We sell electronics kits to hobbyists and school workshops, and they keep asking for a small machine to cut their own circuit boards, plastic panels and thin wood. I'd like a desktop three-axis CNC router that they build themselves from a kit, with just hex keys and a couple of spanners. Plan on 5,000 a year. It should cost us no more than about 90 dollars to make, without the power adapter, so that we can sell it near 200.

The cutter has to travel 160 x 100 mm over the table and 45 mm up and down. Allow 20 N of cutting force and 1 kg of stock on the table. Feeds of 1,000 mm/min across and 600 mm/min vertically are plenty. It must come back to the same spot within 0.1 mm, or fine tracks get ruined. It shares a school bench, so keep it within 360 wide, 330 deep and 320 high, and under 5 kg so that a pupil can carry it. It has to take ordinary bits with a 3.175 mm shank. Our 33 mm square laser head should fit where the cutting motor goes. Power comes from our 24 V, 120 W plug-in adapter, and jobs come from a computer over USB. One switch must stop everything. The job mustn't carry on by itself when power returns, and the cutter mustn't sink into the work when power goes off.

The maker is a light metal and plastics shop that builds hobby tools. They can't mill anything longer than about 150 mm, and they have assemblers but no skilled fitters, so nothing should need shimming or scraping.

The designer's answer:

The tool has to reach 160 x 100 x 45 mm with 20 N on it, inside 360 x 330 x 320 mm and 5 kg. The awkward load is 20 N sideways at table height, because the whole gantry then acts as a lever. The other hard case is a crash, when a motor pushes until it stalls.

**Which part moves**

A table that moves both ways loses on width. Even a 160 mm table with 160 mm of travel sweeps 320 mm, and a gantry's two 20 mm uprights outside that use up all 360 before there is any clearance. A gantry that travels over a still bed needs a screw on each side, so a fourth motor, or one screw under the bed with a frame reaching round it. Its uprights would also stand on slides instead of being bolted down.

I fix the gantry and move the table front to back. The table is 100 mm deep and travels 100 mm, so it sweeps 200 mm inside 240 mm rails. A carriage crosses the gantry, and the cutter's holder rises inside the carriage. The spindle stands at y = 3 and the table's centre runs from -47 to 53, so both table edges come under the cutter.

**A frame without a machined bed**

A milled base plate of 260 x 240 x 10 mm would weigh 1.7 kg, and the shop can't machine it. I use 20 x 20 mm slotted aluminium bar, 6063-T6, sawn and anodised: two 240 mm rails, four 220 mm cross members and two 200 mm uprights. No bar is drilled. The parts on them bolt into the slots with M5 screws, 53 in all, and slide into line before they are tightened, which answers the lack of fitters. The table is an extrusion with the same slots, 180 x 100 x 20 mm, so work clamps down anywhere.

Ten identical die-cast brackets join the bars. A moulded brace stiffens each upright against the front-to-back load.

**Screws or belts**

A belt on a 20-tooth, 2 mm pulley moves 40 mm a turn. A 200-step motor then moves 0.2 mm in a full step, so the 0.1 mm would hang on microsteps, and nothing holds the cutter up without power. A two-start 8 mm screw with 4 mm lead steps 0.02 mm.

With 20 N of cut and 5 N of holder weight, at 35 % screw efficiency, the motor needs 25 x 0.004 / (2π x 0.35) = 0.045 N m, plus about 0.04 for nut drag. A NEMA 17 stepper holds 0.25 N m. That gives about 115 N at a standstill, and about 75 N in sixteenth steps with the current limited to 1.33 A. One motor type serves all three axes. At 1,000 mm/min the screw turns at only 250 rpm.

Backlash would spoil the 0.1 mm, so each screw runs in two brass nuts with a spring between them. The 1.1 mm wire spring has a rate of about 2.4 N/mm and is squeezed by 12.5 mm, so it presses with 30 N. A 1 mm wire squeezed by 14 mm would press with 22 N, only 2 N above the cut, and friction or a sharp start could then open the play. The stronger spring costs some 6 N of thrust.

The motors' own bearings take the thrust. The rear one rests on a wave washer, so a hard push towards the motor may shift the shaft slightly, which is to be tested. Motor and washer must be shown to take the 20 N cut, or the screws need thrust bearings. The far ends of the X and Y screws float in small ball bearings, and the 90 mm Z screw hangs free.

**Rods, and what they cost in stiffness**

Hardened rods in ball bushes are cheap and need no flat mounting face, as profile rails would. The X rods are 68 mm apart. With 20 N at table height, 119 mm under the upper rod, the lower rod carries 20 x 119 / 68 = 35 N and the upper one 15 N the other way. Over the 226 mm clear span, with firmly held ends, an 8 mm lower rod would bend 0.05 mm at mid-span, and tilt would bring the tip to about 0.1 mm from these rods alone. A full cut would then use up the 0.1 mm that the brief allows. So the two X rods are 10 mm, which brings the tip to 0.1 x (8 / 10)^4 = 0.04 mm. The other axes keep 8 mm, since 19 mm bushes would enlarge every sliding block. The X supports are the same casting with a wider bore. The carriage's web is 26 mm deep to hold the bushes, and the Z axis stands 33 mm in front of the X rods, so that the Z motor's screws clear the web by 1 mm. How firmly the X supports hold is to be measured, since hinged ends would still give 0.16 mm.

On Z the rods are 34 mm apart, with two short bushes end to end on each. A bit's tip is about 80 mm under the middle of the bushes. Each rod's share is 10 N, and 10 x 80 / 17 plus 5 gives 52 N on a bush rated at 176 N. That rating is for running life. A crash that stalls the motor at 75 N puts 195 N there, just under the 216 N that such a bush bears at rest.

**The head**

The carriage is one ABS moulding, 58 mm wide and 98 mm tall. It has the X bushes and nut in its web and two shelves 80 mm apart in front. The 34 mm high holder has 46 mm between them: 45 of stroke and 0.5 spare at each end. Both Z rod seats are reamed through the two shelves in line, so the rods come out parallel without adjustment.

The Z motor stands on four 18 mm brass pillars. Its coupling dips through the top shelf and into a recess in the holder, which saves height.

For the cutter I take a 24 V brushed 775 motor. Its rated 0.07 N m gives 44 N at the edge of a 3.175 mm bit, against the 20 N asked. It sits in a slit ring closed by one M4 screw. The ring is ABS, so its grip after creep beside a warm motor must be worked out before release. Four notches in that bore take the corners of the 33 mm laser head. An ER11 chuck holds the bits, since a standard collet centres the shank all round where a side screw pushes it off centre.

**Plastic where the cost is**

The machine has eleven blocks and braces, so 55,000 a year. Milled from aluminium they would eat the 90 dollars, so they are moulded in ABS. A bush needs a straight seat 0.06 mm tight, and a drafted core can't give that, so the seats are bored afterwards. The sliders, nut seat and Y end block share one foot shape and screw spacing. Rod supports have to clamp a rod for years, so those are die-cast aluminium. The two motor plates and the stop button's plate are stamped from 2 mm steel.

**Power, wires and stopping**

The spindle takes 60 W and the steppers up to 36 W through a 12 V converter, so about 100 W with losses. The 100 x 90 mm controller has a USB module running GRBL and three plug-in drivers. The module, converter, power switch and divider aren't in the model yet. It bolts straight to the slots of the two beams, which are 80 mm apart. Its power switch cuts all drives, but it sits behind the gantry, where a pupil would have to reach past the running cutter. So a latching stop button stands on the front cross member and breaks the 24 V lead ahead of the board. That lead lies in the right rail's outer slot and, like the adapter, isn't drawn. A divider on the switched rail also aborts the job, filtered so that a spindle start doesn't trip it.

The Z motor's lead and the spindle pair hang in a free 200 mm loop between a tie on the top beam and one on the carriage, so no plug is pulled.

**Building it**

Our assemblers press in the bushes and nuts and send out the head complete. They also build the table with its sliders, rods and screw in a gauge that holds everything parallel. The customer bolts up the base, stands the uprights and braces, and drops in the table. Then come the Y drive, the beams, the head, the X drive, the board and the stop button. Each pair of rod supports is tightened with its slide run up to that end, so the slide itself sets the alignment. Drivers, motors and leads unplug for repair.

**Check against the brief**

- Travel: met across, with 164 x 100 mm, but missed in height with a bit in. The empty chuck runs from 0.5 to 45.5 mm over the table. A 38 mm bit pushed home leaves about 31 mm under it, so stock and bit share the stroke. The uprights must grow by about 15 mm, and the bending be worked out again.
- Size: met, 319 x 306 mm and 265 mm to the top of the Z motor, with the wires looping slightly higher. The depth includes the stop button, which stands out 30 mm from the front cross member.
- Mass: to be weighed. I estimate about 4.7 kg, close under the limit. Of that, the 10 mm X rods and their bushes cost 0.17 kg more than 8 mm ones, and the stop button with its plate and lead takes about 0.1.
- Cutting force of 20 N: the motors push hard enough (75 N), but their bearings and wave washers are to be tested under it. The nut springs exceed the cut by 10 N. The weak spot is the bending above.
- 1 kg of stock: met for strength. With the stock in the middle and a 20 N downward cut 82 mm out, the nearer Y rod carries 33 N, against 274 N for one of its bushes. It sags about 0.04 mm if its ends are firmly held, and up to 0.15 if they hinge.
- Feeds: to be tested under load.
- Repeating within 0.1 mm: to be tested. In a full 20 N cut the X rods let the tip move 0.04 mm if their supports hold firmly, but 0.16 mm if they hinge, a miss. X would then need 12 mm rods and Y 10 mm ones, and the mass a new sum. Steps are counted without feedback, so a stalled axis loses its place.
- Holding up without power: met by estimate. The holder's weight turns the screw with less than 0.004 N m, against about 0.04 of nut drag.
- 3.175 mm bits and USB: met for the bits, by the 3.175 mm ER11 collet. USB isn't shown until its module is drawn.
- The 24 V, 120 W adapter: met for steady running, at about 100 W. A starting spindle briefly draws all it can give, so starts are to be tested.
- Laser head: the notches are 33.2 mm at their tightest; its grip is to be tested.
- One switch, no restart: provided, to be tested. The latching button at the front cuts the 24 V to all drives, and the lost rail aborts the job, so releasing the button mustn't carry it on.
- Kit assembly with keys and spanners: to be tested on beginners.
- Shop limits: met. The long bars are only sawn, the rods are cut and chamfered, and nothing is shimmed.
- 5,000 a year at 90 dollars: not costed. Common bar, shared motors and moulded blocks serve it. Parts, tooling and assembly must be priced before release.

No limit switches are fitted, to save money. The board is to have a header for them, and until then the user must keep jobs inside the travel. A stop also loses the place, which the machine can't find again without them, so the buyer must be asked whether to add them.

design.py (build123d, millimetres) builds the pieces and their assembly, and ends with product, the parts list, where each made piece names the folder of its shop programs. Its other words: bodies: what moves as one, the first standing still; joins: how the copies of a body hold; joints: a tree, each at 0 in the pose drawn; couples: gears, screws, belts and cables; cables: drawn only; order: each copy with the way it comes from, and how far; show: about six seconds of the product at work; carries: the load of its use; yearly: how many are made in a year; spec: the ratings, loads, sizes and flows of such a product; drives: what moves each axis; tools: tool points with their payload. Part 1 of 3:

FILE: design.py
"""A desktop three-axis router with a fixed gantry and a moving table."""

import functools
import math

from build123d import *


# T-slot section, series 20, slot 6
BAR = 20
BAR_CORNER = 1.5
SLOT_MOUTH = 6.2
SLOT_BEVEL = 0.5
SLOT_LIP = 1.6
SLOT_WIDTH = 11
SLOT_DEPTH = 6.2
SLOT_WEB = 1.15  # half a diagonal web, measured along the face
CORE_HOLE = 4.2
TABLE_WALL = 1.7

# Frame
RAIL_L = 240
CROSS_L = 220
UPRIGHT_L = 200
BEAM_PITCH = 80
SIDE_X = (CROSS_L + BAR) / 2
END_Y = (RAIL_L - BAR) / 2
OUTER_X = SIDE_X + BAR / 2
GANTRY_FACE = END_Y - BAR / 2
TOP_Z = BAR + UPRIGHT_L
TOP_BEAM_Z = TOP_Z - BAR / 2
LOW_BEAM_Z = TOP_BEAM_Z - BEAM_PITCH
TABLE_L = 180
TABLE_CELLS = 5

# Fasteners
M3_CLEAR = 3.4
M4_CLEAR = 4.5
M5_CLEAR = 5.5
M5_POCKET = 9.5
SET_SCREW_L = 5
SHORT_SET_SCREW_L = 3  # on a lead screw: flush with the coupling, which runs into the carriage and the holder
LEAD_IN = 0.5
ISO4762 = {3: (5.5, 2.5), 4: (7, 3), 5: (8.5, 4)}  # head diameter, key
WASHERS = {3: (7, 0.5), 4: (8, 0.8), 5: (10, 1)}  # diameter, thickness
PITCHES = {3: 0.5, 4: 0.7, 5: 0.8}
MOTOR_SCREW_L = 6

# Mouldings and die castings
DRAFT = 1
DEEP_DRAFT = 0.6
CAST_CORE_DRAFT = 2.5
WALL = 3
BOSS_WALL = 2.2

# Corner bracket 2028
BRACKET_LEG = 28
BRACKET_TIP = 5
BRACKET_WALL = 3.5
BRACKET_GUSSET = 2.5
BRACKET_HOLE_AT = 18
BRACKET_HOLE = 6.5  # cored in the line of draw, it opens as a slot in the leg

# Brace
BRACE_LEG = 88
BRACE_HEEL = 67
BRACE_TOE = 7
BRACE_SCREW_AT = 80
BRACE_FLOOR = 5
BRACE_CHORD = 3.8
BRACE_RIB_FIRST = 11
BRACE_RIB_PITCH = 17
BRACE_RIBS = 4
BRACE_WEB = 2.5
BRACE_CORES = (9, 13)  # pitch of four core-outs round each screw

# Rod supports SK8 and, on X, SK10, which have the same outside
ROD_D = 8
X_ROD_D = 10
AXIS_H = 20
SUPPORT_H = 32.8
SUPPORT_W = 18
SUPPORT_L = 14
SUPPORT_FOOT_W = 42
SUPPORT_FOOT_T = 5  # an M5 x 10 passes right through its slot nut
SUPPORT_HOLES = 32
SUPPORT_SLIT = 1.2
PINCH_H = 28
PINCH_SEAT = 6.5
PINCH_POCKET = 7.5
PINCH_L = 14

# Guides; ball bushes LM8UU on Y, LM10UU on X and LM8SUU on Z
X_ROD_L = 260
Y_ROD_L = 240
Z_ROD_L = 90
X_ROD_PITCH = 68
Y_ROD_PITCH = 108
Z_ROD_PITCH = 34
BUSH_D = 15
BUSH_L = 24
X_BUSH_D = 19
X_BUSH_L = 29  # two fill the carriage's width
SHORT_BUSH_L = 17  # two on each Z rod, so that they take the cut's moment as a couple
BUSH_PLAY = 0.01  # between the balls and the ground rod
BUSH_SEAT = 14.94  # bored
X_BUSH_SEAT = 18.94
Z_ROD_SEAT = 7.94  # 5/16 inch, reamed through both shelves in line

# Lead screw Tr8 x 4 (P2), with its nuts and their spring
SCREW_D = 8
SCREW_ROOT = 6.2
SCREW_FLAT = 0.76
FLANK = 15
SCREW_PITCH = 2
SCREW_STARTS = 2
SCREW_LEAD = SCREW_PITCH * SCREW_STARTS
X_SCREW_L = 265
Y_SCREW_L = 235
Z_SCREW_L = 90
NUT_L = 12
NUT_CORE = 6.4
NUT_MAJOR = 8.2
NUT_FLAT = 0.8
NUT_BARREL = 10
NUT_CHAMFER = 0.3
NUT_SEAT = 9.92  # bored; it grips the whole of the knurled barrel
NUT_FLANGE_D = 22
NUT_FLANGE_T = 3.5
NUT_FLATS = 13
NUT_HOLE = 3.5
NUT_HOLES = 16
NUT_PLAY = 0.2
NUT_WALL = 4  # behind the flange, beside the seat
NUT_GAP = 2  # the two nuts span whole pitches
NUT_FLOOR = NUT_FLANGE_T + NUT_WALL
NUT_SPAN = 2 * NUT_L + NUT_GAP
SPRING_D = 12.6
SPRING_WIRE = 1.1
SPRING_COILS = 4
SPRING_FREE = 23
SPRING_L = NUT_SPAN - NUT_FLANGE_T - NUT_L

# Coupling
COUPLING_D = 14
COUPLING_L = 25
COUPLING_GAP = 4.5  # from the motor's face
COUPLING_SCREW_AT = 5  # from each end; the flat tips on the lead screw are wider than its grooves
COUPLING_ROOM = 16
X_COUPLING_ROOM = 12  # its depth in the carriage, which meets the rod supports first
Z_COUPLING_ROOM = 8  # its depth in the holder, which meets the top shelf first

# Stepper NEMA 17
STEPPER_W = 42.3
STEPPER_L = 34
STEPPER_FRONT = 8
STEPPER_REAR = 9
STEPPER_HOLES = 31
STEPPER_PILOT = 22
STEPPER_PILOT_H = 2
SHAFT_D = 5
SHAFT_FLAT = 2  # from the axis
SHAFT_FLAT_L = 15
SHAFT_L = 20  # a stock length, from the face
SHAFT_BORE = SHAFT_L - COUPLING_GAP  # its length in the coupling
STACK_L = STEPPER_L - STEPPER_FRONT - STEPPER_REAR
STACK_Z = -STEPPER_FRONT - STACK_L / 2
STATOR_ROOM = 36
ROTOR_D = 22
ROTOR_TEETH = 50
POLES = 8
WAVE_WASHER_T = 0.5
SOCKET_Z = -29.5
SOCKET_OUT = 5

# Motor plate
PLATE_W = 42
PLATE_L = 60
PLATE_T = 2
PLATE_CORNER = 2
PLATE_HOLES = 27
PLATE_PILOT = 22.3
PLATE_REACH = AXIS_H + BAR / 2  # from the motor's axis to the slot

# Sliders, nut seat and end blocks; bearing 688
BLOCK_W = 21
FOOT_W = 46
FOOT_T = 5
FOOT_HOLES = 34
SLIDER_L = 30
SLIDER_NOSE = 6  # from its screws to its outer end: short, so that the table's front edge comes under the spindle
SLIDER_PITCH = 4 * BAR
NUT_SEAT_L = 30
NUT_SEAT_DROP = 4
END_BLOCK_W = 23
Y_BLOCK_L = 16
X_BLOCK_T = 12
X_BLOCK_FLOOR = 7
X_BLOCK_WINDOW = 22.5
TONGUE_H = 1.2
TONGUE_W = SLOT_MOUTH - 0.3
TONGUE_DRAFT = 5
FOOT_TONGUE = 5
BEARING_D = 16
BEARING_W = 5
BEARING_SEAT = 15.92
PASSAGE_D = 13

# Carriage, from the X screw's axis
CARRIAGE_W = 58
CARRIAGE_REAR = 13
CARRIAGE_FRONT = -13
CARRIAGE_BOTTOM = -46
CARRIAGE_TOP = 52
CARRIAGE_CORNER = 8
SHELF_T = 9
SHELF_CORNER = 5
TOP_SHELF_FRONT = -53.5
LOW_SHELF_FRONT = -42.5
Z_AXIS_Y = -33
Z_ROD_FOOT = (CARRIAGE_BOTTOM + CARRIAGE_TOP - Z_ROD_L) / 2
COUPLING_HOLE = 20
SCREW_HOLE = 10
DRIVER_HOLE = 7.5
KNOCK_OUT = 6.5  # under each Z rod, for a drift
DRILL_POINT = 118
PILLAR_L = 18
PILLAR_AF = 5
PILLAR_STUD = 4  # the motor's holes are 4.5 deep
PILLAR_NECK = (2.3, 1.1)
PILLAR_TAP = 6
PILLAR_SINK = 4.5  # each stands on a washer in its pocket
PILLAR_POCKET = 7.3
PILLAR_SCREW_L = 10

# Spindle holder, from the spindle's axis
HOLDER_H = 2 * SHORT_BUSH_L
HOLDER_FRONT = -28
HOLDER_NOSE = 22
HOLDER_SHOULDER = -10
SPINDLE_OFFSET = 44
HOLDER_REAR = SPINDLE_OFFSET + 11.5
HOLDER_BULGE = SPINDLE_OFFSET + 14
HOLDER_CORNER = 5.5
HOLDER_WINDOW = (17, SPINDLE_OFFSET - 6)
HOLDER_SHELL = 4.5
HOLDER_SLIT = 1.5
LASER_W = 33.2  # four notches in the bore take the corners of a 33 x 33 laser module
CLAMP_X = 25.5
CLAMP_SEAT = -10
CLAMP_POCKET = 8.3
CLAMP_NUT_Y = 10.5
CLAMP_L = 25
CLAMP_HOLE = 4.2
CLAMP_BOSS = 12
M4_NUT_AF = 7  # plain nut ISO 4032
M4_NUT_T = 3.2

# Spindle motor 775
CAN_D = 42
CAN_L = 66.7
CAN_WALL = 1.2
FLUX_RING_D = 44.4
FLUX_RING = (5, 42)
NOSE_D = 17.4
NOSE_H = 4.7
NOSE_HOLES = 28.8
SPINDLE_SHAFT_L = 17
SPINDLE_OVERALL = 98
SPINDLE_DROP = 3  # of its face under the holder: clamped so high that the chuck clears the table over the whole stroke
TERMINAL_X = 16
TERMINAL_H = 8
ARMATURE_D = 28

# Chuck ER11 (DIN 6499)
CHUCK_D = 16
CHUCK_BODY = 25
CHUCK_L = 35
CHUCK_THREAD = 14
CHUCK_PITCH = 0.75
CHUCK_RELIEF = (12.8, 2)
CHUCK_FLATS = 14
CHUCK_FLAT_SPAN = (12, 21)
CHUCK_SCREW_AT = 5
CHUCK_GAP = 0.3
ER_D = 11
ER_ANGLE = 8
ER_DEPTH = 15.5  # the collet goes 1.8 deeper as it closes by 0.5
ER_RELIEF = 7.5  # round its tail
ER_CONE = (ER_D - ER_RELIEF) / 2 / math.tan(math.radians(ER_ANGLE))
ER_NUT_STEP = CHUCK_L + 2
ER_L = 18
ER_NOSE = CHUCK_L + 5
TOOL_SHANK = 3.175

# Controller, seen from the rear
BOARD_W = 100
BOARD_H = 90
BOARD_T = 1.6
BOARD_CORNER = 3
BOARD_HOLES = 90
BOARD_HOLE = 5.3
BOARD_X = 52
SPACER_L = 5
LEAD_SOCKETS = {"x": (-10, 34), "y": (11.5, 34), "z": (33, 34)}  # JST XH, four ways
DRIVER_V = 20.65  # each driver lies under its lead's socket
DRIVER = (20.3, 15.2)  # A4988 module
DRIVER_PINS = 8
DRIVER_ROWS = 12.7
DRIVER_CHIP = (5, 5, 0.9)
PIN_PITCH = 2.54
PIN_W = 0.64
PIN_L = 6
STRIP_W = 2.5
STRIP_H = 8.5
SINK = (9, 9, 5)
SINK_TOP = STRIP_H + STRIP_W + BOARD_T + DRIVER_CHIP[2] + SINK[2]
SPINDLE_SOCKET = (-30, 34)  # JST VH, two ways
VH_PITCH = 3.96
VH_PIN_HOLE = 1.7
JACK_PEG = (-47.5, 22)
JACK_PEG_HOLE = 1.6
PH = (16, 6, SOCKET_OUT + 2)  # JST PH, six ways
XH = (12.4, 5.8, 7)
VH = (7.9, 8.5, 9)
PLUG_BACK = 2.5
CONTACT_GRIP = 0.04

# Stop button 22 mm, on a plate at the front; its contact block lies between the right Y rod's support and the rail, under the table
STOP_X = 98
STOP_Z = 40
STOP_PLATE = (40, 56)
STOP_HOLE = 22.3
STOP_HOLES = 16
STOP_BARREL = (22, 12)  # diameter, length behind the plate; it screws into the contact block
STOP_PITCH = 1.5
STOP_BODY = (40, 29, 42)

# The loom to the head: the spindle's pair lies under the Z lead, in cable ties 2.5 wide
LEAD_WIRE = 1.3
SPINDLE_WIRE = 1.8
WIRE_GAP = 0.1
LOOM_W = 4 * (LEAD_WIRE + WIRE_GAP)
LOOM_H = SPINDLE_WIRE + WIRE_GAP + LEAD_WIRE
LOOM_AT = 6.5  # from the top beam's middle, on the land behind its slot
TIE_W = 2.5
TIE_T = 1
TIE_HEAD = (3.6, 5, 4.7)
BEAM_TIE_X = 50
LOOM_TIE_X = 22.5  # on the carriage's top, where the tie goes through two slots
TIE_SLOT = (1.8, 3.2)

# Axes: where they stand, and their travel. The stroke of Y is centred under the spindle; at the foot of Z the chuck is 0.5 over the bare table.
# No limit switches are fitted, so the job must keep within these ranges, less the length of its cutter on Z.
# Past them the carriage and the sliders meet their rod supports, and the holder its shelves.
CARRIAGE_X = -2
TABLE_Y = -20
HOLDER_Z = 164.5
X_TRAVEL = (-82, 82)
Y_TRAVEL = (-47, 53)
Z_TRAVEL = (128.5, 173.5)
Y_AXIS_Z = BAR + AXIS_H
TABLE_Z = Y_AXIS_Z + AXIS_H  # its underside
X_AXIS_Y = GANTRY_FACE - AXIS_H
X_AXIS_Z = TOP_Z - SUPPORT_FOOT_W / 2 - X_ROD_PITCH / 2
Z_SCREW_Y = X_AXIS_Y + Z_AXIS_Y
SPINDLE_Y = Z_SCREW_Y - SPINDLE_OFFSET
PILLAR_Z = X_AXIS_Z + CARRIAGE_TOP - PILLAR_SINK + WASHERS[3][1]

LOW = (Align.CENTER, Align.CENTER, Align.MIN)
HIGH = (Align.CENTER, Align.CENTER, Align.MAX)
SIDES = (-1, 1)
X, Y, Z = Vector(1, 0, 0), Vector(0, 1, 0), Vector(0, 0, 1)


def tan(degrees):
    return math.tan(math.radians(degrees))


def frame(origin, z, x):
    """A place with its own z and x axes along the given directions."""
    return Plane(origin, x_dir=x, z_dir=z).location


def facing_down(z):
    """A sketch plane at that height, looking down; y keeps its direction."""
    return Plane((0, 0, z), x_dir=-X, z_dir=-Z)


def turned(*points):
    """The solid of revolution about Z with this outline of (radius, z)."""
    with BuildPart() as solid:
        with BuildSketch(Plane.XZ):
            Polygon(*points, align=None)
        revolve(axis=Axis.Z)
    return solid.part


def seat(d, depth):
    """A bore from z = 0 along +z, with a lead-in at its mouth."""
    return turned((0, 0), (d / 2 + LEAD_IN, 0), (d / 2, LEAD_IN), (d / 2, depth), (0, depth))


def cored(d, depth, angle=DRAFT):
    """A moulded hole from z = 0 along +z, d across at its far end."""
    return turned((0, 0), (d / 2 + depth * tan(angle), 0), (d / 2, depth), (0, depth))


# Frame


def slot_section():
    """One T-slot in the upper face of a cell."""
    face = BAR / 2
    half = [(SLOT_MOUTH / 2 + SLOT_BEVEL, face), (SLOT_MOUTH / 2, face - SLOT_BEVEL), (SLOT_MOUTH / 2, face - SLOT_LIP), (SLOT_WIDTH / 2, face - SLOT_LIP),
            (SLOT_WIDTH / 2, SLOT_WIDTH / 2 + SLOT_WEB), (face - SLOT_DEPTH - SLOT_WEB, face - SLOT_DEPTH)]
    with BuildSketch() as slot:
        Polygon(*[(-x, y) for x, y in half], *reversed(half), align=None)
    return slot.sketch


def bar(length):
    """A length of the 20 x 20 profile, centred on its origin."""
    with BuildPart() as profile:
        with BuildSketch():
            RectangleRounded(BAR, BAR, BAR_CORNER)
            with PolarLocations(0, 4):
                add(slot_section(), mode=Mode.SUBTRACT)
            Circle(CORE_HOLE / 2, mode=Mode.SUBTRACT)
        extrude(amount=length / 2, both=True)
    return profile.part


def make_side_rail():
    return bar(RAIL_L)


def make_cross_member():
    return bar(CROSS_L)


def make_upright():
    return bar(UPRIGHT_L)


def make_table():
    neck, belly = BAR / 2 - SLOT_WIDTH / 2 - TABLE_WALL, SLOT_DEPTH
    diagonal = BAR / 2 - SLOT_WEB
    half = [(neck, BAR / 2 - TABLE_WALL), (neck, diagonal - neck), (belly, diagonal - belly)]
    half += [(x, -y) for x, y in reversed(half)]
    with BuildPart() as table:
        with BuildSketch():
            RectangleRounded(TABLE_CELLS * BAR, BAR, BAR_CORNER)
            with GridLocations(BAR, 0, TABLE_CELLS, 1):
                Circle(CORE_HOLE / 2, mode=Mode.SUBTRACT)
                with PolarLocations(0, 2):
                    add(slot_section(), mode=Mode.SUBTRACT)
            with PolarLocations((TABLE_CELLS - 1) * BAR / 2, 2):
                add(slot_section(), rotation=-90, mode=Mode.SUBTRACT)
            with GridLocations(BAR, 0, TABLE_CELLS - 1, 1):
                Polygon(*[(-x, y) for x, y in half], *reversed(half), align=None, mode=Mode.SUBTRACT)
        extrude(amount=TABLE_L / 2, both=True)
    return table.part


BRACKET_PARTING = BRACKET_LEG / math.sqrt(2)
BRACKET_HOLES = (BRACKET_HOLE_AT - BRACKET_WALL / 2) * math.sqrt(2)


def make_corner_bracket():
    """It stands on its corner, with a leg rising to each side."""
    leg, tip = BRACKET_LEG, BRACKET_TIP
    with BuildPart() as bracket:
        with BuildSketch(Plane.XY.offset(BRACKET_PARTING)):
            Rectangle(2 * leg, BAR)
        extrude(amount=leg, taper=DRAFT)
        mirror(about=Plane.XY.offset(BRACKET_PARTING))
        with BuildSketch(Plane.XZ):
            Polygon((0, 0), (leg, 0), (leg, tip), (leg - tip, tip), (tip, leg - tip), (tip, leg), (0, leg), align=None, rotation=45)
        extrude(amount=BAR, both=True, mode=Mode.INTERSECT)
        with BuildPart(mode=Mode.SUBTRACT) as hollow:  # the room between the gussets
            with BuildSketch(facing_down(leg)):
                Rectangle(2 * leg, BAR - 2 * BRACKET_GUSSET + 2 * (leg - BRACKET_PARTING) * tan(CAST_CORE_DRAFT))
            extrude(amount=leg, taper=CAST_CORE_DRAFT)
            with BuildSketch(Plane.XZ) as room:
                with Locations((0, BRACKET_WALL * math.sqrt(2))):
                    Rectangle(2 * leg, 2 * leg, align=Align.MIN, rotation=45)
                fillet(room.vertices().sort_by(Axis.Y)[0], 2)
            extrude(amount=BAR, both=True, mode=Mode.INTERSECT)
            fillet(hollow.edges().filter_by(lambda edge: abs(edge.center().Y) > 1 and edge.center().Z < leg - 0.1), 0.8)
        with Locations(facing_down(leg)):
            with GridLocations(BRACKET_HOLES, 0, 2, 1):
                add(cored(BRACKET_HOLE - BRACKET_HOLES * tan(CAST_CORE_DRAFT), leg, CAST_CORE_DRAFT), mode=Mode.SUBTRACT)
    return bracket.part


def lattice_windows():
    """The triangles between the brace's chords and its stair of ribs."""
    inner, outer = BRACE_HEEL + BRACE_CHORD * math.sqrt(2), BRACE_LEG + BRACE_TOE - BRACE_CHORD * math.sqrt(2)
    ribs = [BRACE_RIB_FIRST + k * BRACE_RIB_PITCH for k in range(BRACE_RIBS + 1)]
    over, under = outer - ribs[0] - ribs[-2] - WALL, ribs[0] + ribs[-1] - WALL - inner
    size = BRACE_SCREW_AT - M5_POCKET / 2 - 2 - WALL
    with BuildSketch() as windows:
        with Locations(*[(u + WALL / 2, w + WALL / 2) for u, w in zip(ribs, ribs[-2::-1])]):
            Polygon((0, 0), (over, 0), (0, over), align=None)
        with Locations(*[(u - WALL / 2, w - WALL / 2) for u, w in zip(ribs, reversed(ribs))]):
            Polygon((0, 0), (-under, 0), (0, -under), align=None)
        with Locations((WALL, WALL)):
            Rectangle(size, size, align=Align.MIN, mode=Mode.INTERSECT)
        fillet(windows.vertices(), 0.6)
    return windows.sketch


def make_brace():
    """Its two feet lie on x = 0 and y = 0."""
    with BuildPart() as brace:
        with BuildSketch():
            Polygon((BRACE_HEEL + 1, -1), (BRACE_LEG, -1), (BRACE_LEG, BRACE_TOE), (BRACE_TOE, BRACE_LEG), (-1, BRACE_LEG), (-1, BRACE_HEEL + 1), align=None)
        extrude(amount=BAR / 2, taper=DRAFT)
        Box(BRACE_LEG + 1, BRACE_LEG + 1, BAR, align=(Align.MIN, Align.MIN, Align.CENTER), mode=Mode.INTERSECT)
        extrude(Plane((0, 0, BAR / 2), x_dir=Y, z_dir=-Z) * lattice_windows(), (BAR - BRACE_WEB) / 2, taper=DRAFT, mode=Mode.SUBTRACT)
        mirror(about=Plane.XY)
        for foot in (Plane((BRACE_SCREW_AT, 0, 0), x_dir=X, z_dir=Y), Plane((0, BRACE_SCREW_AT, 0), x_dir=Y, z_dir=X)):
            with Locations(foot):
                add(cored(M5_CLEAR, BRACE_FLOOR), mode=Mode.SUBTRACT)
                with GridLocations(*BRACE_CORES, 2, 2):
                    add(cored(WALL, BRACE_FLOOR), mode=Mode.SUBTRACT)
            with Locations(foot.offset(BAR + BRACE_FLOOR) * Rot(X=180)):
                add(cored(M5_POCKET, BAR), mode=Mode.SUBTRACT)
    return brace.part


# Guides


def support_casting(bore=seat, d=ROD_D):
    with BuildPart() as casting:
        with BuildSketch(Plane.XZ) as section:
            Trapezoid(SUPPORT_FOOT_W, SUPPORT_FOOT_T, 90 - 2 * DRAFT, align=(Align.CENTER, Align.MIN))
            Trapezoid(SUPPORT_W + SUPPORT_H * tan(DRAFT), SUPPORT_H, 90 - DRAFT, align=(Align.CENTER, Align.MIN))
            fillet(section.vertices().filter_by(lambda v: v.Y > 0), 0.6)
        extrude(amount=SUPPORT_L / 2, both=True)
        with Locations(*[Plane((0, side * SUPPORT_L / 2, AXIS_H), z_dir=-side * Y) for side in SIDES]):
            add(bore(d, SUPPORT_L / 2), mode=Mode.SUBTRACT)
        with GridLocations(SUPPORT_HOLES, 0, 2, 1):
            add(cored(M5_CLEAR, SUPPORT_FOOT_T, CAST_CORE_DRAFT), mode=Mode.SUBTRACT)
        with BuildPart(mode=Mode.SUBTRACT) as hollow:  # cored out from the sole
            with BuildSketch():
                RectangleRounded(SUPPORT_W - 2 * BOSS_WALL, SUPPORT_L - 2 * BOSS_WALL, 2)
            extrude(amount=AXIS_H - X_ROD_D / 2 - WALL, taper=CAST_CORE_DRAFT)
            fillet(hollow.edges().group_by(Axis.Z)[-1], 1)
    return casting.part


def make_rod_support(d=ROD_D):
    """The pinch screw enters from -x and draws the slit shut."""
    with BuildPart() as support:
        add(support_casting(d=d))
        with Locations((0, 0, AXIS_H)):
            Box(SUPPORT_SLIT, SUPPORT_L, SUPPORT_H, align=LOW, mode=Mode.SUBTRACT)
        with Locations(Plane((-SUPPORT_W / 2, 0, PINCH_H), z_dir=-X)):
            CounterBoreHole(M4_CLEAR / 2, PINCH_POCKET / 2, SUPPORT_W / 2 - PINCH_SEAT, SUPPORT_W / 2)
            Hole(4 / 2)
    return support.part


def make_x_rod_support():
    """The same casting, bored for the thicker rod."""
    return make_rod_support(X_ROD_D)


def rod(length, d=ROD_D):
    with BuildPart() as shaft:
        Cylinder(d / 2, length)
        chamfer(shaft.edges().filter_by(GeomType.CIRCLE), LEAD_IN)
    return shaft.part


def make_x_rod():
    return rod(X_ROD_L, X_ROD_D)


def make_y_rod():
    return rod(Y_ROD_L)


def make_z_rod():
    return rod(Z_ROD_L)


def pillow_section(width, drop=0):
    """A foot with a round-topped post on it; the axis lies AXIS_H over the foot."""
    with BuildSketch() as section:
        Trapezoid(FOOT_W, FOOT_T, 90 - DRAFT, align=(Align.CENTER, Align.MIN))
        with BuildLine():
            lean = Vector(width / 2, 0).rotate(Axis.Z, DRAFT) + Vector(0, AXIS_H + drop)
            root = lean.X + lean.Y * tan(DRAFT)
            Polyline((-lean.X, lean.Y), (-root, 0), (root, 0), (lean.X, lean.Y))
            ThreePointArc((lean.X, lean.Y), (0, AXIS_H + drop + width / 2), (-lean.X, lean.Y))
        make_face()
        fillet(section.vertices().filter_by_position(Axis.Y, FOOT_T - 0.1, FOOT_T + 0.1), 0.8)
    return section.sketch


def pillow(width, front, rear, drop=0):
    """The body that sliders, nut seat and Y end block share, with its two screw holes."""
    with BuildPart() as block:
        with BuildSketch(Plane.XZ.offset(-front)):
            add(pillow_section(width, drop))
        extrude(amount=front - rear)
        with GridLocations(FOOT_HOLES, 0, 2, 1):
            add(cored(M5_CLEAR, FOOT_T), mode=Mode.SUBTRACT)
    return block.part


def foot_tongues():
    """Two tongues under a foot key it in the table's slot"""
    with BuildPart() as tongues:
        with BuildSketch(facing_down(0)):
            with GridLocations(BLOCK_W, 0, 2, 1):
                Rectangle(FOOT_TONGUE, TONGUE_W)
        extrude(amount=TONGUE_H, taper=TONGUE_DRAFT)
    return tongues.part


def make_slider(bore=seat):
    rear = SLIDER_L - SLIDER_NOSE
    with BuildPart() as slider:
        add(pillow(BLOCK_W, -SLIDER_NOSE, rear))
        with Locations(Plane((0, -SLIDER_NOSE, AXIS_H), z_dir=Y)):
            add(bore(BUSH_SEAT, BUSH_L), mode=Mode.SUBTRACT)
        with Locations(Plane((0, rear, AXIS_H), z_dir=-Y)):
            add(cored(PASSAGE_D, SLIDER_L - BUSH_L), mode=Mode.SUBTRACT)
        with BuildPart(mode=Mode.SUBTRACT):  # cored out from the table's side, up to a sleeve round the bush
            with BuildSketch():
                with Locations((0, rear - SLIDER_L / 2)):
                    RectangleRounded(BLOCK_W - 2 * WALL, SLIDER_L - 2 * WALL, 1.5)
            extrude(amount=AXIS_H - BUSH_D / 2, taper=DRAFT)
            with Locations((0, 0, AXIS_H)):
                Cylinder(BUSH_D / 2 + 2, 2 * SLIDER_L, rotation=(90, 0, 0), mode=Mode.SUBTRACT)
        add(foot_tongues())
    return slider.part


# Drives


def flange_outline(play=0.0):
    with BuildSketch() as outline:
        Circle(NUT_FLANGE_D / 2 + play)
        Rectangle(NUT_FLATS + 2 * play, 2 * NUT_FLANGE_D, mode=Mode.INTERSECT)
    return outline.sketch


def nut_room(length, bore=seat):
    """Along +z: the fixed nut's recess and seat, then the pocket that keys the sliding nut."""
    depth = length - NUT_FLOOR
    with BuildPart() as room:
        extrude(facing_down(length) * flange_outline(NUT_PLAY / 2 + depth * tan(DEEP_DRAFT)), depth, taper=DEEP_DRAFT)
        with BuildSketch(Plane.XY.offset(NUT_FLOOR)):  # a bridge across the pocket holds the rest of the barrel, and seats the spring
            Rectangle(NUT_FLANGE_D, NUT_BARREL)
            Circle(NUT_BARREL / 2 + BOSS_WALL)
        extrude(amount=NUT_L - NUT_FLOOR, taper=DRAFT, mode=Mode.SUBTRACT)
        extrude(flange_outline(NUT_PLAY), NUT_FLANGE_T, taper=DRAFT)
        with Locations((0, 0, NUT_FLANGE_T)):
            add(bore(NUT_SEAT, NUT_L - NUT_FLANGE_T))
    return room.part


def make_nut_seat(bore=seat):
    with BuildPart() as block:
        add(pillow(BLOCK_W, -NUT_SEAT_L / 2, NUT_SEAT_L / 2, NUT_SEAT_DROP))
        with Locations(frame((0, -NUT_SEAT_L / 2, AXIS_H), Y, X)):
            add(nut_room(NUT_SEAT_L, bore), mode=Mode.SUBTRACT)
        with BuildSketch():  # cored out from the table's side
            RectangleRounded(BLOCK_W - 2 * WALL, NUT_SEAT_L - 2 * WALL, 1.5)
        extrude(amount=AXIS_H - NUT_FLANGE_D / 2 - BOSS_WALL, taper=DRAFT, mode=Mode.SUBTRACT)
        add(foot_tongues())
    return block.part


def block_window(start, end):
    """The opening between an end block's bearing boss and its foot, from y = start to end under the axis."""
    with BuildSketch() as window:
        with Locations((0, -(start + end) / 2)):
            Rectangle(END_BLOCK_W - 2 * WALL, end - start)
        Circle(END_BLOCK_W / 2, mode=Mode.SUBTRACT)
        fillet(window.vertices(), 0.8)
    return window.sketch


def make_y_end_block(bore=seat):
    front = Plane((0, -Y_BLOCK_L / 2, AXIS_H), x_dir=-X, z_dir=Y)
    with BuildPart() as block:
        add(pillow(END_BLOCK_W, -Y_BLOCK_L / 2, Y_BLOCK_L / 2))
        with Locations(front):
            add(bore(BEARING_SEAT, BEARING_W), mode=Mode.SUBTRACT)
        with Locations(Plane((0, Y_BLOCK_L / 2, AXIS_H), z_dir=-Y)):
            add(cored(PASSAGE_D + 1, Y_BLOCK_L - BEARING_W), mode=Mode.SUBTRACT)
        extrude(front * block_window(0, AXIS_H - WALL - 1), Y_BLOCK_L, taper=DEEP_DRAFT, mode=Mode.SUBTRACT)
    return block.part


def make_x_end_block(bore=seat):
    """It lies on the upright's outer face, z = 0, and reaches back along -y."""
    reach = PLATE_REACH + BAR / 2
    with BuildPart() as block:
        with BuildSketch() as outline:
            Circle(END_BLOCK_W / 2)
            Rectangle(END_BLOCK_W, reach, align=(Align.CENTER, Align.MAX))
            fillet(outline.vertices().group_by(Axis.Y)[0], 1)
        extrude(amount=X_BLOCK_T, taper=DRAFT)
        with Locations(facing_down(X_BLOCK_T)):
            add(bore(BEARING_SEAT, BEARING_W), mode=Mode.SUBTRACT)
            with Locations((0, -PLATE_REACH)):
                add(cored(M5_POCKET, X_BLOCK_T - X_BLOCK_FLOOR), mode=Mode.SUBTRACT)
        add(cored(PASSAGE_D + 1, X_BLOCK_T - BEARING_W), mode=Mode.SUBTRACT)
        with Locations((0, -PLATE_REACH)):
            add(cored(M5_CLEAR, X_BLOCK_FLOOR), mode=Mode.SUBTRACT)
        extrude(block_window(0, X_BLOCK_WINDOW), X_BLOCK_T, taper=DRAFT, mode=Mode.SUBTRACT)
        with BuildSketch():  # cored out beside the screw
            with Locations((0, -PLATE_REACH - 1)):
                with GridLocations(END_BLOCK_W - 2 * BOSS_WALL - WALL, 0, 2, 1):
                    SlotOverall(reach - X_BLOCK_WINDOW - 2 * BOSS_WALL, WALL, rotation=90)
        extrude(amount=X_BLOCK_T - WALL, taper=DRAFT, mode=Mode.SUBTRACT)
        with BuildSketch():
            with Locations((0, BOSS_WALL + WALL / 2 - reach)):
                SlotOverall(M5_POCKET, WALL)
        extrude(amount=X_BLOCK_FLOOR - BOSS_WALL, taper=DRAFT, mode=Mode.SUBTRACT)
        with BuildSketch(facing_down(0)):  # two tongues key it in the upright's slot
            with Locations((0, -PLATE_REACH)):
                with GridLocations(END_BLOCK_W - BOSS_WALL, 0, 2, 1):
                    Rectangle(BOSS_WALL - 0.4, TONGUE_W)
        extrude(amount=TONGUE_H, taper=TONGUE_DRAFT)
    return block.part


def make_motor_plate():
    with BuildPart() as plate:
        with BuildSketch():
            with Locations((0, (PLATE_L - PLATE_W) / 2)):
                RectangleRounded(PLATE_W, PLATE_L, PLATE_CORNER)
            Circle(PLATE_PILOT / 2, mode=Mode.SUBTRACT)  # NEMA 17 face
            with GridLocations(STEPPER_HOLES, STEPPER_HOLES, 2, 2):
                Circle(M3_CLEAR / 2, mode=Mode.SUBTRACT)
            with Locations((0, PLATE_REACH)):
                with GridLocations(PLATE_HOLES, 0, 2, 1):
                    Circle(M5_CLEAR / 2, mode=Mode.SUBTRACT)
        extrude(amount=PLATE_T)
    return plate.part


COUPLING_SCREWS = [(z, angle) for z in (COUPLING_SCREW_AT, COUPLING_L - COUPLING_SCREW_AT) for angle in (0, 90)]


def make_coupling():
    """The motor's end is at z = 0."""
    with BuildPart() as coupling:
        Cylinder(COUPLING_D / 2, COUPLING_L, align=LOW)
        chamfer(coupling.edges().filter_by(GeomType.CIRCLE), LEAD_IN)
        add(seat(SHAFT_D, SHAFT_BORE), mode=Mode.SUBTRACT)
        with Locations(Plane((0, 0, COUPLING_L), z_dir=-Z)):
            add(seat(SCREW_D, COUPLING_L - SHAFT_BORE), mode=Mode.SUBTRACT)
        with Locations(*[Location((0, 0, z), angle) * Rot(Y=90) for z, angle in COUPLING_SCREWS]):
            Cylinder(4 / 2, COUPLING_D, align=LOW, mode=Mode.SUBTRACT)
    return coupling.part


def thread_grooves(floor, mouth, floor_width, length):
    """The grooves of both starts, as arcs of a third of a turn, between two radii. One passes through z = 0 on the x axis."""
    arcs, half = 3, floor_width / 2
    wide = half + abs(mouth - floor) * tan(FLANK)
    with BuildPart() as groove:
        with BuildLine() as helix:
            Helix(SCREW_LEAD, SCREW_LEAD / arcs, SCREW_D / 2)
        with BuildSketch(Plane.XZ):
            Polygon((floor, -half), (mouth, -wide), (mouth, wide), (floor, half), align=None)
        sweep(path=helix.line, is_frenet=True)
    steps = range(-arcs, math.ceil(length / SCREW_LEAD * arcs) + 1)
    return [Location((0, 0, k * SCREW_LEAD / arcs), 360 * (k / arcs + start / SCREW_STARTS)) * groove.part for k in steps for start in range(SCREW_STARTS)]


@functools.cache
def screw_stock():
    """Rolled two-start trapezoidal bar, long enough for the longest screw."""
    piece = 5 * SCREW_LEAD
    with BuildPart() as section:
        Cylinder(SCREW_D / 2, piece, align=LOW, rotation=(0, 0, 45))
        add(thread_grooves(SCREW_ROOT / 2, SCREW_D / 2 + 0.1, SCREW_FLAT, piece), mode=Mode.SUBTRACT)
    with BuildPart() as stock:
        with Locations(*[(0, 0, z) for z in range(-3, X_SCREW_L, piece)]):
            add(section.part)
    return stock.part


def lead_screw(length):
    end = SCREW_ROOT / 2 - 0.2
    with BuildPart() as screw:
        add(screw_stock())
        add(turned((0, 0), (end, 0), (end + 2, 2), (end + 2, length - 2), (end, length), (0, length)), mode=Mode.INTERSECT)
    return screw.part


def make_x_lead_screw():
    return lead_screw(X_SCREW_L)


def make_y_lead_screw():
    return lead_screw(Y_SCREW_L)


def make_z_lead_screw():
    return lead_screw(Z_SCREW_L)


def make_lead_nut():
    with BuildPart() as nut:
        extrude(flange_outline(), NUT_FLANGE_T)
        Cylinder(NUT_BARREL / 2, NUT_L, align=LOW)
        chamfer(nut.edges().group_by(Axis.Z)[-1], NUT_CHAMFER)
        Cylinder(NUT_CORE / 2, NUT_L, align=LOW, rotation=(0, 0, 45), mode=Mode.SUBTRACT)
        add(thread_grooves(NUT_MAJOR / 2, NUT_CORE / 2 - 0.1, NUT_FLAT, NUT_L), mode=Mode.SUBTRACT)
        with GridLocations(0, NUT_HOLES, 1, 2):
            Hole(NUT_HOLE / 2)
    return nut.part


def make_preload_spring():
    with BuildPart() as spring:
        Cylinder(SPRING_D / 2, SPRING_L, align=LOW)
        Hole(SPRING_D / 2 - SPRING_WIRE)
    return spring.part


def make_pillar():
    """Its stud enters the motor; its tapped end stands on the carriage."""
    with BuildPart() as pillar:
        with BuildSketch():
            RegularPolygon(PILLAR_AF / 2, 6, major_radius=False)
        extrude(amount=PILLAR_L)
        top, neck, start = PILLAR_L + PILLAR_STUD, PILLAR_NECK[0] / 2, PILLAR_L + PILLAR_NECK[1]
        add(turned((0, PILLAR_L), (neck, PILLAR_L), (neck, start), (3 / 2, start), (3 / 2, top - 3 / 2 + neck), (neck, top), (0, top)))
        add(turned((0, 0), (1.5, 0), (1.5, PILLAR_TAP), (1.25, PILLAR_TAP), (1.25, PILLAR_TAP + 2), (0, PILLAR_TAP + 2 + 1.25 / tan(DRILL_POINT / 2))), mode=Mode.SUBTRACT)
    return pillar.part


# Carriage and spindle holder


def web_pockets():
    """Core-outs in the carriage's web, on both sides of the nut and over the upper bush; x is the carriage's y"""
    with BuildSketch() as pockets:
        with Locations(((CARRIAGE_REAR + CARRIAGE_FRONT) / 2, -X_ROD_PITCH / 2)):
            RectangleRounded(CARRIAGE_REAR - CARRIAGE_FRONT - 2 * WALL, CARRIAGE_TOP - WALL + X_ROD_PITCH / 2, WALL, align=(Align.CENTER, Align.MIN))
        with GridLocations(0, X_ROD_PITCH, 1, 2):
            Circle(X_BUSH_D / 2 + WALL, mode=Mode.SUBTRACT)
        Circle(NUT_FLANGE_D / 2 + WALL, mode=Mode.SUBTRACT)
        fillet(pockets.vertices().filter_by(lambda v: v.Y < CARRIAGE_TOP - 2 * WALL - 0.1), 0.8)
    return pockets.sketch


def shelf_pockets(front, rear, holes):
    """Core-outs in a shelf's outer face, about the Z screw. They leave a boss round each hole (x, y, diameter)"""
    with BuildSketch() as pockets:
        with Locations((0, front + WALL - Z_AXIS_Y)):
            Rectangle(CARRIAGE_W - 2 * WALL, rear - front - WALL, align=(Align.CENTER, Align.MIN))
        for x, y, d in holes:
            with Locations((x, y)):
                Circle(d / 2 + BOSS_WALL, mode=Mode.SUBTRACT)
        for side in SIDES:  # ribs tie the rods' bosses to the sides
            with Locations((side * CARRIAGE_W / 2, 0)):
                Rectangle(CARRIAGE_W - Z_ROD_PITCH, BOSS_WALL, mode=Mode.SUBTRACT)
        fillet(pockets.vertices(), 0.5)
    return pockets.sketch


def z_rod_seat():
    """From the top face along +z, through both shelves. The rod's chamfered end stands in the drill's cone."""
    r, tip = Z_ROD_SEAT / 2, CARRIAGE_TOP - Z_ROD_FOOT + (ROD_D / 2 - LEAD_IN) / tan(DRILL_POINT / 2)
    return turned((0, 0), (r + LEAD_IN, 0), (r, LEAD_IN), (r, tip - r / tan(DRILL_POINT / 2)), (0, tip))


def tie_slots():
    """The loom's tie goes through the carriage's top wall, and comes back through the pocket under it."""
    with BuildPart() as slots:
        with BuildSketch(Plane((LOOM_TIE_X, 0, CARRIAGE_TOP), x_dir=X, z_dir=-Z)):
            with GridLocations(LOOM_W + TIE_T, 0, 2, 1):
                RectangleRounded(*TIE_SLOT, 0.5)
        extrude(amount=WALL + LEAD_IN, taper=DRAFT)
    return slots.part


def make_carriage(bore=seat, rod_seat=z_rod_seat):
    under, over = CARRIAGE_TOP - SHELF_T, CARRIAGE_BOTTOM + SHELF_T
    top, bottom = Plane((0, Z_AXIS_Y, CARRIAGE_TOP), x_dir=-X, z_dir=-Z), Plane((0, Z_AXIS_Y, CARRIAGE_BOTTOM), x_dir=X, z_dir=Z)
    rods = [(side * Z_ROD_PITCH / 2, 0, ROD_D + 2) for side in SIDES]
    pillars = [(u * STEPPER_HOLES / 2, v * STEPPER_HOLES / 2, PILLAR_POCKET) for u in SIDES for v in SIDES]
    with BuildPart() as carriage:
        with BuildSketch(Plane.YZ) as side_view:
            Polygon((CARRIAGE_REAR, CARRIAGE_BOTTOM), (CARRIAGE_REAR, CARRIAGE_TOP), (TOP_SHELF_FRONT, CARRIAGE_TOP), (TOP_SHELF_FRONT, under), (CARRIAGE_FRONT, under),
                    (CARRIAGE_FRONT, over), (LOW_SHELF_FRONT, over), (LOW_SHELF_FRONT, CARRIAGE_BOTTOM), align=None)
            fillet(side_view.vertices().group_by(Axis.X)[-1], CARRIAGE_CORNER)
            fillet(side_view.vertices().filter_by(lambda v: abs(v.X - CARRIAGE_FRONT) < 0.01), 1)
        extrude(amount=CARRIAGE_W / 2, taper=DEEP_DRAFT)
        extrude(Plane.YZ.offset(CARRIAGE_W / 2) * web_pockets(), (WALL - CARRIAGE_W) / 2, taper=DEEP_DRAFT, mode=Mode.SUBTRACT)
        mirror(about=Plane.YZ)
        upright_edges = carriage.edges().filter_by(Axis.Z).filter_by(lambda e: abs(e.center().X) > 1 and e.center().Y < Z_AXIS_Y)
        fillet(upright_edges, SHELF_CORNER)
        for side in SIDES:
            with Locations(Plane((side * CARRIAGE_W / 2, 0, 0), x_dir=Y, z_dir=-side * X)):
                with GridLocations(0, X_ROD_PITCH, 1, 2):
                    add(bore(X_BUSH_SEAT, CARRIAGE_W / 2), mode=Mode.SUBTRACT)
        with Locations(frame((-CARRIAGE_W / 2, 0, 0), X, Y)):
            add(nut_room(CARRIAGE_W, bore), mode=Mode.SUBTRACT)
        with Locations(Plane((CARRIAGE_W / 2, 0, 0), z_dir=-X)):
            add(cored(COUPLING_ROOM, X_COUPLING_ROOM, DEEP_DRAFT), mode=Mode.SUBTRACT)
        add(tie_slots(), mode=Mode.SUBTRACT)
        with Locations(top):
            add(cored(COUPLING_HOLE, SHELF_T), mode=Mode.SUBTRACT)
            with GridLocations(STEPPER_HOLES, STEPPER_HOLES, 2, 2):
                add(cored(PILLAR_POCKET, PILLAR_SINK), mode=Mode.SUBTRACT)
                add(cored(M3_CLEAR, SHELF_T), mode=Mode.SUBTRACT)
            with GridLocations(Z_ROD_PITCH, 0, 2, 1):
                add(rod_seat(), mode=Mode.SUBTRACT)
        with Locations(bottom):
            add(cored(SCREW_HOLE, SHELF_T), mode=Mode.SUBTRACT)
            with GridLocations(Z_ROD_PITCH, 0, 2, 1):
                add(cored(KNOCK_OUT, SHELF_T), mode=Mode.SUBTRACT)
            with Locations(*[(side * STEPPER_HOLES / 2, STEPPER_HOLES / 2) for side in SIDES]):  # the driver's way to the rear pillars
                add(cored(DRIVER_HOLE, SHELF_T), mode=Mode.SUBTRACT)
        extrude(top * shelf_pockets(TOP_SHELF_FRONT, CARRIAGE_FRONT, [(0, 0, COUPLING_HOLE), *rods, *pillars]), SHELF_T - WALL, taper=DRAFT, mode=Mode.SUBTRACT)
        extrude(bottom * shelf_pockets(LOW_SHELF_FRONT, CARRIAGE_FRONT + 1, [(0, 0, SCREW_HOLE), *rods, *pillars[1::2]]), SHELF_T - WALL, taper=DRAFT, mode=Mode.SUBTRACT)
        with BuildSketch(Plane.XY.offset(CARRIAGE_BOTTOM)):  # a groove thins the corner under the lower bush
            with Locations((0, CARRIAGE_FRONT + WALL + BOSS_WALL / 2)):
                SlotOverall(CARRIAGE_W - 2 * WALL, BOSS_WALL)
        extrude(amount=WALL, taper=DRAFT, mode=Mode.SUBTRACT)
    return carriage.part


def holder_windows():
    """The openings between the spindle's ring and the bushes; a driver reaches the front pillars through them."""
    with BuildSketch() as windows:
        with Locations((0, HOLDER_WINDOW[0])):
            Rectangle(CARRIAGE_W - 2 * WALL - 1, HOLDER_WINDOW[1] - HOLDER_WINDOW[0], align=(Align.CENTER, Align.MIN))
        Circle(LASER_W / math.sqrt(2) + BOSS_WALL, mode=Mode.SUBTRACT)
        with Locations((0, SPINDLE_OFFSET)):
            Rectangle(NUT_FLATS + 2 * WALL, 2 * SPINDLE_OFFSET, mode=Mode.SUBTRACT)
            with GridLocations(Z_ROD_PITCH, 0, 2, 1):
                Circle(BUSH_D / 2 + WALL, mode=Mode.SUBTRACT)
        fillet(windows.vertices(), 0.8)
    return windows.sketch


def holder_flutes():
    """The ring is thinned from inside, between the pads that grip the spindle: three flutes, then the one at the clamp"""
    side, nose, end = CARRIAGE_W / 2 - HOLDER_SHELL, HOLDER_NOSE / 2 - HOLDER_SHELL * tan(22.5), HOLDER_WINDOW[0] - WALL - 0.5
    right = [(nose, HOLDER_FRONT + HOLDER_SHELL), (side, HOLDER_SHOULDER + HOLDER_SHELL * tan(22.5)), (side, end)]
    with BuildSketch() as flutes:
        Polygon(*right, *[(-x, y) for x, y in reversed(right)], align=None)
        Circle(FLUX_RING_D / 2 - WALL, mode=Mode.SUBTRACT)
        with PolarLocations(FLUX_RING_D / 2, 3, 225, 135):
            Rectangle(FLUX_RING_D, 2 * HOLDER_SHELL, mode=Mode.SUBTRACT)
    return flutes.faces().sort_by(Axis.X)


def make_spindle_holder(bore=seat):
    half, bulge, notch = CARRIAGE_W / 2, NUT_FLATS / 2 + 1, 5
    right = [(HOLDER_NOSE / 2, HOLDER_FRONT), (half, HOLDER_SHOULDER), (half, HOLDER_REAR - HOLDER_CORNER), (half - HOLDER_CORNER, HOLDER_REAR),
             (Z_ROD_PITCH / 2 - 1, HOLDER_REAR), (bulge + 2, HOLDER_REAR - notch), (bulge, HOLDER_BULGE)]
    top, bottom = Plane((0, SPINDLE_OFFSET, HOLDER_H), x_dir=X, z_dir=-Z), Plane((0, SPINDLE_OFFSET, 0), x_dir=X, z_dir=Z)
    *flutes, clamp_flute = holder_flutes()
    with BuildPart() as holder:
        with BuildSketch(facing_down(HOLDER_H)) as plan:
            Polygon(*right, *[(-x, y) for x, y in reversed(right)], align=None)
            fillet(plan.vertices(), 1.5)
        extrude(amount=HOLDER_H, taper=DEEP_DRAFT)
        extrude(facing_down(HOLDER_H) * holder_windows(), HOLDER_H, taper=DEEP_DRAFT, mode=Mode.SUBTRACT)
        add(bore(FLUX_RING_D, HOLDER_H), mode=Mode.SUBTRACT)
        with Locations(facing_down(HOLDER_H)):
            add(turned((0, 0), (FLUX_RING_D / 2 + LEAD_IN, 0), (FLUX_RING_D / 2 - 1, LEAD_IN + 1), (0, LEAD_IN + 1)), mode=Mode.SUBTRACT)
        with BuildSketch():
            RectangleRounded(*[LASER_W + 2 * HOLDER_H * tan(DEEP_DRAFT)] * 2, 0.5)
        extrude(amount=HOLDER_H, taper=DEEP_DRAFT, mode=Mode.SUBTRACT)
        extrude(flutes, HOLDER_H - WALL, taper=DEEP_DRAFT, mode=Mode.SUBTRACT)
        relief = extrude(clamp_flute, (HOLDER_H - CLAMP_BOSS) / 2, taper=DEEP_DRAFT, mode=Mode.SUBTRACT)
        mirror(relief, Plane.XY.offset(HOLDER_H / 2), mode=Mode.SUBTRACT)
        with BuildSketch():  # the bridge to the nut is cored out from below
            with Locations((0, (FLUX_RING_D / 2 + SPINDLE_OFFSET - NUT_FLANGE_D / 2) / 2)):
                SlotOverall(NUT_FLATS + 1, HOLDER_SHELL)
        extrude(amount=HOLDER_H - WALL, taper=DEEP_DRAFT, mode=Mode.SUBTRACT)
        with Locations(top):
            add(cored(COUPLING_ROOM, Z_COUPLING_ROOM, DEEP_DRAFT), mode=Mode.SUBTRACT)
        with Locations(bottom):
            add(nut_room(HOLDER_H, bore), mode=Mode.SUBTRACT)
        with Locations(top, bottom):
            with GridLocations(Z_ROD_PITCH, 0, 2, 1):
                add(bore(BUSH_SEAT, SHORT_BUSH_L), mode=Mode.SUBTRACT)
        with Locations(Plane((CLAMP_X, HOLDER_FRONT, HOLDER_H / 2), z_dir=Y)):
            add(cored(CLAMP_POCKET, CLAMP_SEAT - HOLDER_FRONT, DEEP_DRAFT), mode=Mode.SUBTRACT)
            with Locations((0, 0, CLAMP_SEAT - HOLDER_FRONT)):
                add(cored(CLAMP_HOLE, CLAMP_L + LEAD_IN, DEEP_DRAFT), mode=Mode.SUBTRACT)
        with BuildSketch(Plane.XZ.offset(-CLAMP_NUT_Y)):  # the clamp's nut slides in from the side
            with Locations((CLAMP_X, HOLDER_H / 2)):
                RegularPolygon(M4_NUT_AF / 2 + 0.1, 6, major_radius=False)
                Rectangle(half, M4_NUT_AF + 0.2, align=(Align.MIN, Align.CENTER))
        extrude(amount=-M4_NUT_T - 0.3, mode=Mode.SUBTRACT)
        with Locations((half, 0, 0)):
            Box(half, HOLDER_SLIT, HOLDER_H, align=LOW, mode=Mode.SUBTRACT)
    return holder.part


# Chuck


def collet_radius(z):
    return ER_D / 2 - (CHUCK_L - z) * tan(ER_ANGLE)

def make_chuck_body():
    """The motor's end is at z = 0."""
    r, thread, relief, floor = CHUCK_D / 2, CHUCK_THREAD / 2, CHUCK_RELIEF[0] / 2, CHUCK_L - ER_DEPTH
    with BuildPart() as chuck:
        add(turned((SHAFT_D / 2 + LEAD_IN, 0), (r - LEAD_IN, 0), (r, LEAD_IN), (r, CHUCK_BODY), (relief, CHUCK_BODY), (relief, CHUCK_BODY + CHUCK_RELIEF[1]),
                   (thread, CHUCK_BODY + CHUCK_RELIEF[1]), (thread, CHUCK_L - LEAD_IN), (thread - LEAD_IN, CHUCK_L), (ER_D / 2, CHUCK_L),
                   (ER_RELIEF / 2, CHUCK_L - ER_CONE), (ER_RELIEF / 2, floor), (SHAFT_D / 2, floor), (SHAFT_D / 2, LEAD_IN)))
        with Locations(*[(side * CHUCK_FLATS, 0, CHUCK_FLAT_SPAN[0]) for side in SIDES]):
            Box(CHUCK_FLATS, CHUCK_D, CHUCK_FLAT_SPAN[1] - CHUCK_FLAT_SPAN[0], align=LOW, mode=Mode.SUBTRACT)
        with Locations(Plane((0, 0, CHUCK_SCREW_AT), z_dir=X)):
            Hole(4 / 2)
    return chuck.part


def make_collet():
    tail = ER_NOSE - ER_L
    with BuildPart() as collet:
        add(turned((TOOL_SHANK / 2, tail), (collet_radius(tail), tail), (collet_radius(CHUCK_L + 0.7), CHUCK_L + 0.7), (4.7, CHUCK_L + 0.7), (4.7, ER_NOSE - 2.6),
                   (5.75, ER_NOSE - 2.6), (5.75, ER_NOSE - 2.2), (4.5, ER_NOSE), (TOOL_SHANK / 2, ER_NOSE)))
        for start, angle in ((tail + 3, 0), (tail - 3, 60)):  # slit from each end in turn
            with Locations((0, 0, start)):
                with PolarLocations(0, 3, angle):
                    Box(ER_D, 0.4, ER_L, align=(Align.MIN, Align.CENTER, Align.MIN), mode=Mode.SUBTRACT)
    return collet.part


def make_collet_nut():
    rear, thread = ER_NOSE - 12, CHUCK_THREAD / 2
    with BuildPart() as nut:
        with BuildSketch(Plane.XY.offset(rear)):
            RegularPolygon(17 / 2, 6, major_radius=False)
        extrude(amount=12)
        with Locations((0, 0, rear)):
            Cylinder(19 / 2, 4, align=LOW)
        add(turned((thread, rear), (9, rear), (9.5, rear + 0.5), (9.5, ER_NOSE - 1.5), (8, ER_NOSE), (4.5, ER_NOSE), (5.75, ER_NOSE - 2.2), (6, ER_NOSE - 2.2),
                   (6, ER_NUT_STEP), (thread, ER_NUT_STEP)), mode=Mode.INTERSECT)
    return nut.part


# Stepper: its face is at z = 0, its shaft points to +z and its socket to -y


def stepper_block(top, length, corner):
    with BuildPart() as block:
        with Locations((0, 0, top)):
            Box(STEPPER_W, STEPPER_W, length, align=HIGH)
        chamfer(block.edges().filter_by(Axis.Z), corner)
        with GridLocations(STEPPER_HOLES, STEPPER_HOLES, 2, 2):
            Cylinder(3 / 2, 2 * STEPPER_L, mode=Mode.SUBTRACT)
    return block.part


def stepper_room(start, way, depth):
    """The room in an end cap for the coil heads and a bearing."""
    return turned((0, start), (STATOR_ROOM / 2 + 0.8, start), (STATOR_ROOM / 2 + 0.8, start + way * 4), (10, start + way * 4), (10, start + way),
                  (BEARING_D / 2, start + way), (BEARING_D / 2, start + way * (1 + depth)), (0, start + way * (1 + depth)))


def make_stepper_front_cap():
    with BuildPart() as cap:
        add(stepper_block(0, STEPPER_FRONT, 3))
        Cylinder(STEPPER_PILOT / 2, STEPPER_PILOT_H, align=LOW)
        add(stepper_room(-STEPPER_FRONT, 1, BEARING_W), mode=Mode.SUBTRACT)
        Hole(SHAFT_D / 2 + 1.5)
    return cap.part


def make_stepper_rear_cap():
    with BuildPart() as cap:
        add(stepper_block(STEPPER_REAR - STEPPER_L, STEPPER_REAR, 3))
        add(stepper_room(STEPPER_REAR - STEPPER_L, -1, BEARING_W + WAVE_WASHER_T), mode=Mode.SUBTRACT)
        Hole(SHAFT_D / 2 + 1.5)
        with Locations((0, 0, -STEPPER_L)):
            with GridLocations(STEPPER_HOLES, STEPPER_HOLES, 2, 2):
                Cylinder(3.1, 2.6, align=LOW, mode=Mode.SUBTRACT)
        with Locations((0, -STEPPER_W / 2, SOCKET_Z)):
            Box(16, 4, 6, mode=Mode.SUBTRACT)
    return cap.part


def make_stepper_stator():
    with BuildPart() as stator:
        add(stepper_block(-STEPPER_FRONT, STACK_L, 5.5))
        with BuildSketch(Plane.XY.offset(-STEPPER_FRONT)):  # eight poles with their shoes
            RegularPolygon(STATOR_ROOM / 2, POLES, major_radius=False, rotation=180 / POLES)
            with PolarLocations(STATOR_ROOM / 2, POLES):
                Rectangle(STATOR_ROOM / 2, 3.6, mode=Mode.SUBTRACT)
            Circle(ROTOR_D / 2 + 1.6, mode=Mode.SUBTRACT)
            Circle(ROTOR_D / 2 + 0.15)
            with PolarLocations(ROTOR_D / 2 + 1, POLES, 180 / POLES):
                Rectangle(3, 1.6)
        extrude(amount=-STACK_L, mode=Mode.SUBTRACT)
    return stator.part


def make_stepper_coils():
    with BuildPart() as coils:
        for k in range(POLES):
            with BuildSketch(Plane.YZ.rotated((0, 0, k * 360 / POLES)).offset(ROTOR_D / 2 + 2.2)):
                with Locations((0, STACK_Z)):
                    RectangleRounded(9, STACK_L + 6, 2.5)
                    Rectangle(3.6, STACK_L, mode=Mode.SUBTRACT)
            extrude(amount=4.4)
    return coils.part


def make_stepper_rotor():
    """Two toothed halves, half a tooth apart, on a disc magnet; the shaft's flat faces +x."""
    tail = 2 - STEPPER_L
    with BuildPart() as rotor:
        with Locations((0, 0, tail)):
            Cylinder(SHAFT_D / 2, SHAFT_L - tail, align=LOW)
        chamfer(rotor.edges().filter_by(GeomType.CIRCLE), 0.3)
        with Locations((SHAFT_FLAT, 0, SHAFT_L - SHAFT_FLAT_L)):
            Box(SHAFT_D, SHAFT_D, SHAFT_L, align=(Align.MIN, Align.CENTER, Align.MIN), mode=Mode.SUBTRACT)
        with Locations((0, 0, STACK_Z)):
            Cylinder(ROTOR_D / 2 - 1.5, 2)
        for side in SIDES:
            with BuildSketch(Plane.XY.offset(STACK_Z + side)):
                Circle(ROTOR_D / 2)
                with PolarLocations(ROTOR_D / 2, ROTOR_TEETH, side * 90 / ROTOR_TEETH):
                    Rectangle(1.4, 0.8, mode=Mode.SUBTRACT)
            extrude(amount=side * (STACK_L / 2 - 1))
    return rotor.part


def motor_bearing(outside):
    """A shielded ball bearing on a 5 mm shaft; its rings are drawn as one"""
    with BuildPart() as bearing:
        Cylinder(outside / 2, BEARING_W, align=LOW)
        Hole(SHAFT_D / 2 + 0.02)
        with BuildSketch(Plane.XY, Plane.XY.offset(BEARING_W)):
            Circle(outside / 2 - 1.2)
            Circle(SHAFT_D / 2 + 1.2, mode=Mode.SUBTRACT)
        extrude(amount=0.3, both=True, mode=Mode.SUBTRACT)
    return bearing.part


def make_stepper_bearing():
    return motor_bearing(BEARING_D)


def make_stepper_wave_washer():
    """It preloads the rear bearing; its waves are drawn flat"""
    return ring(BEARING_D - 4, BEARING_D - 0.4, WAVE_WASHER_T)


def make_stepper_case_screw():
    with BuildPart() as screw:
        add(turned((0, -25), (1.5, -25), (1.5, 0), (2.8, 0), (2.8, 1.2), (1.6, 2.4), (0, 2.4)))
        with Locations((0, 0, 2.4)):
            with PolarLocations(0, 2, 0, 180):
                Box(3, 0.7, 1.6, align=HIGH, mode=Mode.SUBTRACT)
    return screw.part


def socket(width, depth, height):
    """A wire-to-board header that opens to +z, with a key slot in one wall."""
    with BuildPart() as header:
        Box(width, depth, height, align=LOW)
        with Locations((0, 0, 2)):
            Box(width - 1.6, depth - 1.6, height, align=LOW, mode=Mode.SUBTRACT)
            Box(2, depth, height, align=(Align.CENTER, Align.MIN, Align.MIN), mode=Mode.SUBTRACT)
    return header.part


def plug(width, depth, height):
    """The keyed plug of such a header, in its place."""
    with BuildPart() as housing:
        with Locations((0, 0, 2)):
            Box(width - 1.6 + CONTACT_GRIP, depth - 1.6 + CONTACT_GRIP, height - 2, align=LOW)
            Box(1.8, depth / 2, height - 2, align=(Align.CENTER, Align.MIN, Align.MIN))
        with Locations((0, 0, height)):
            Box(width, depth - 1, PLUG_BACK, align=LOW)
    return housing.part


def make_stepper_socket():
    return socket(*PH)


def make_motor_plug():
    return plug(*PH)


def make_lead_socket():
    return socket(*XH)


def make_lead_plug():
    return plug(*XH)


def make_spindle_socket():
    return socket(*VH)


def make_spindle_plug():
    return plug(*VH)
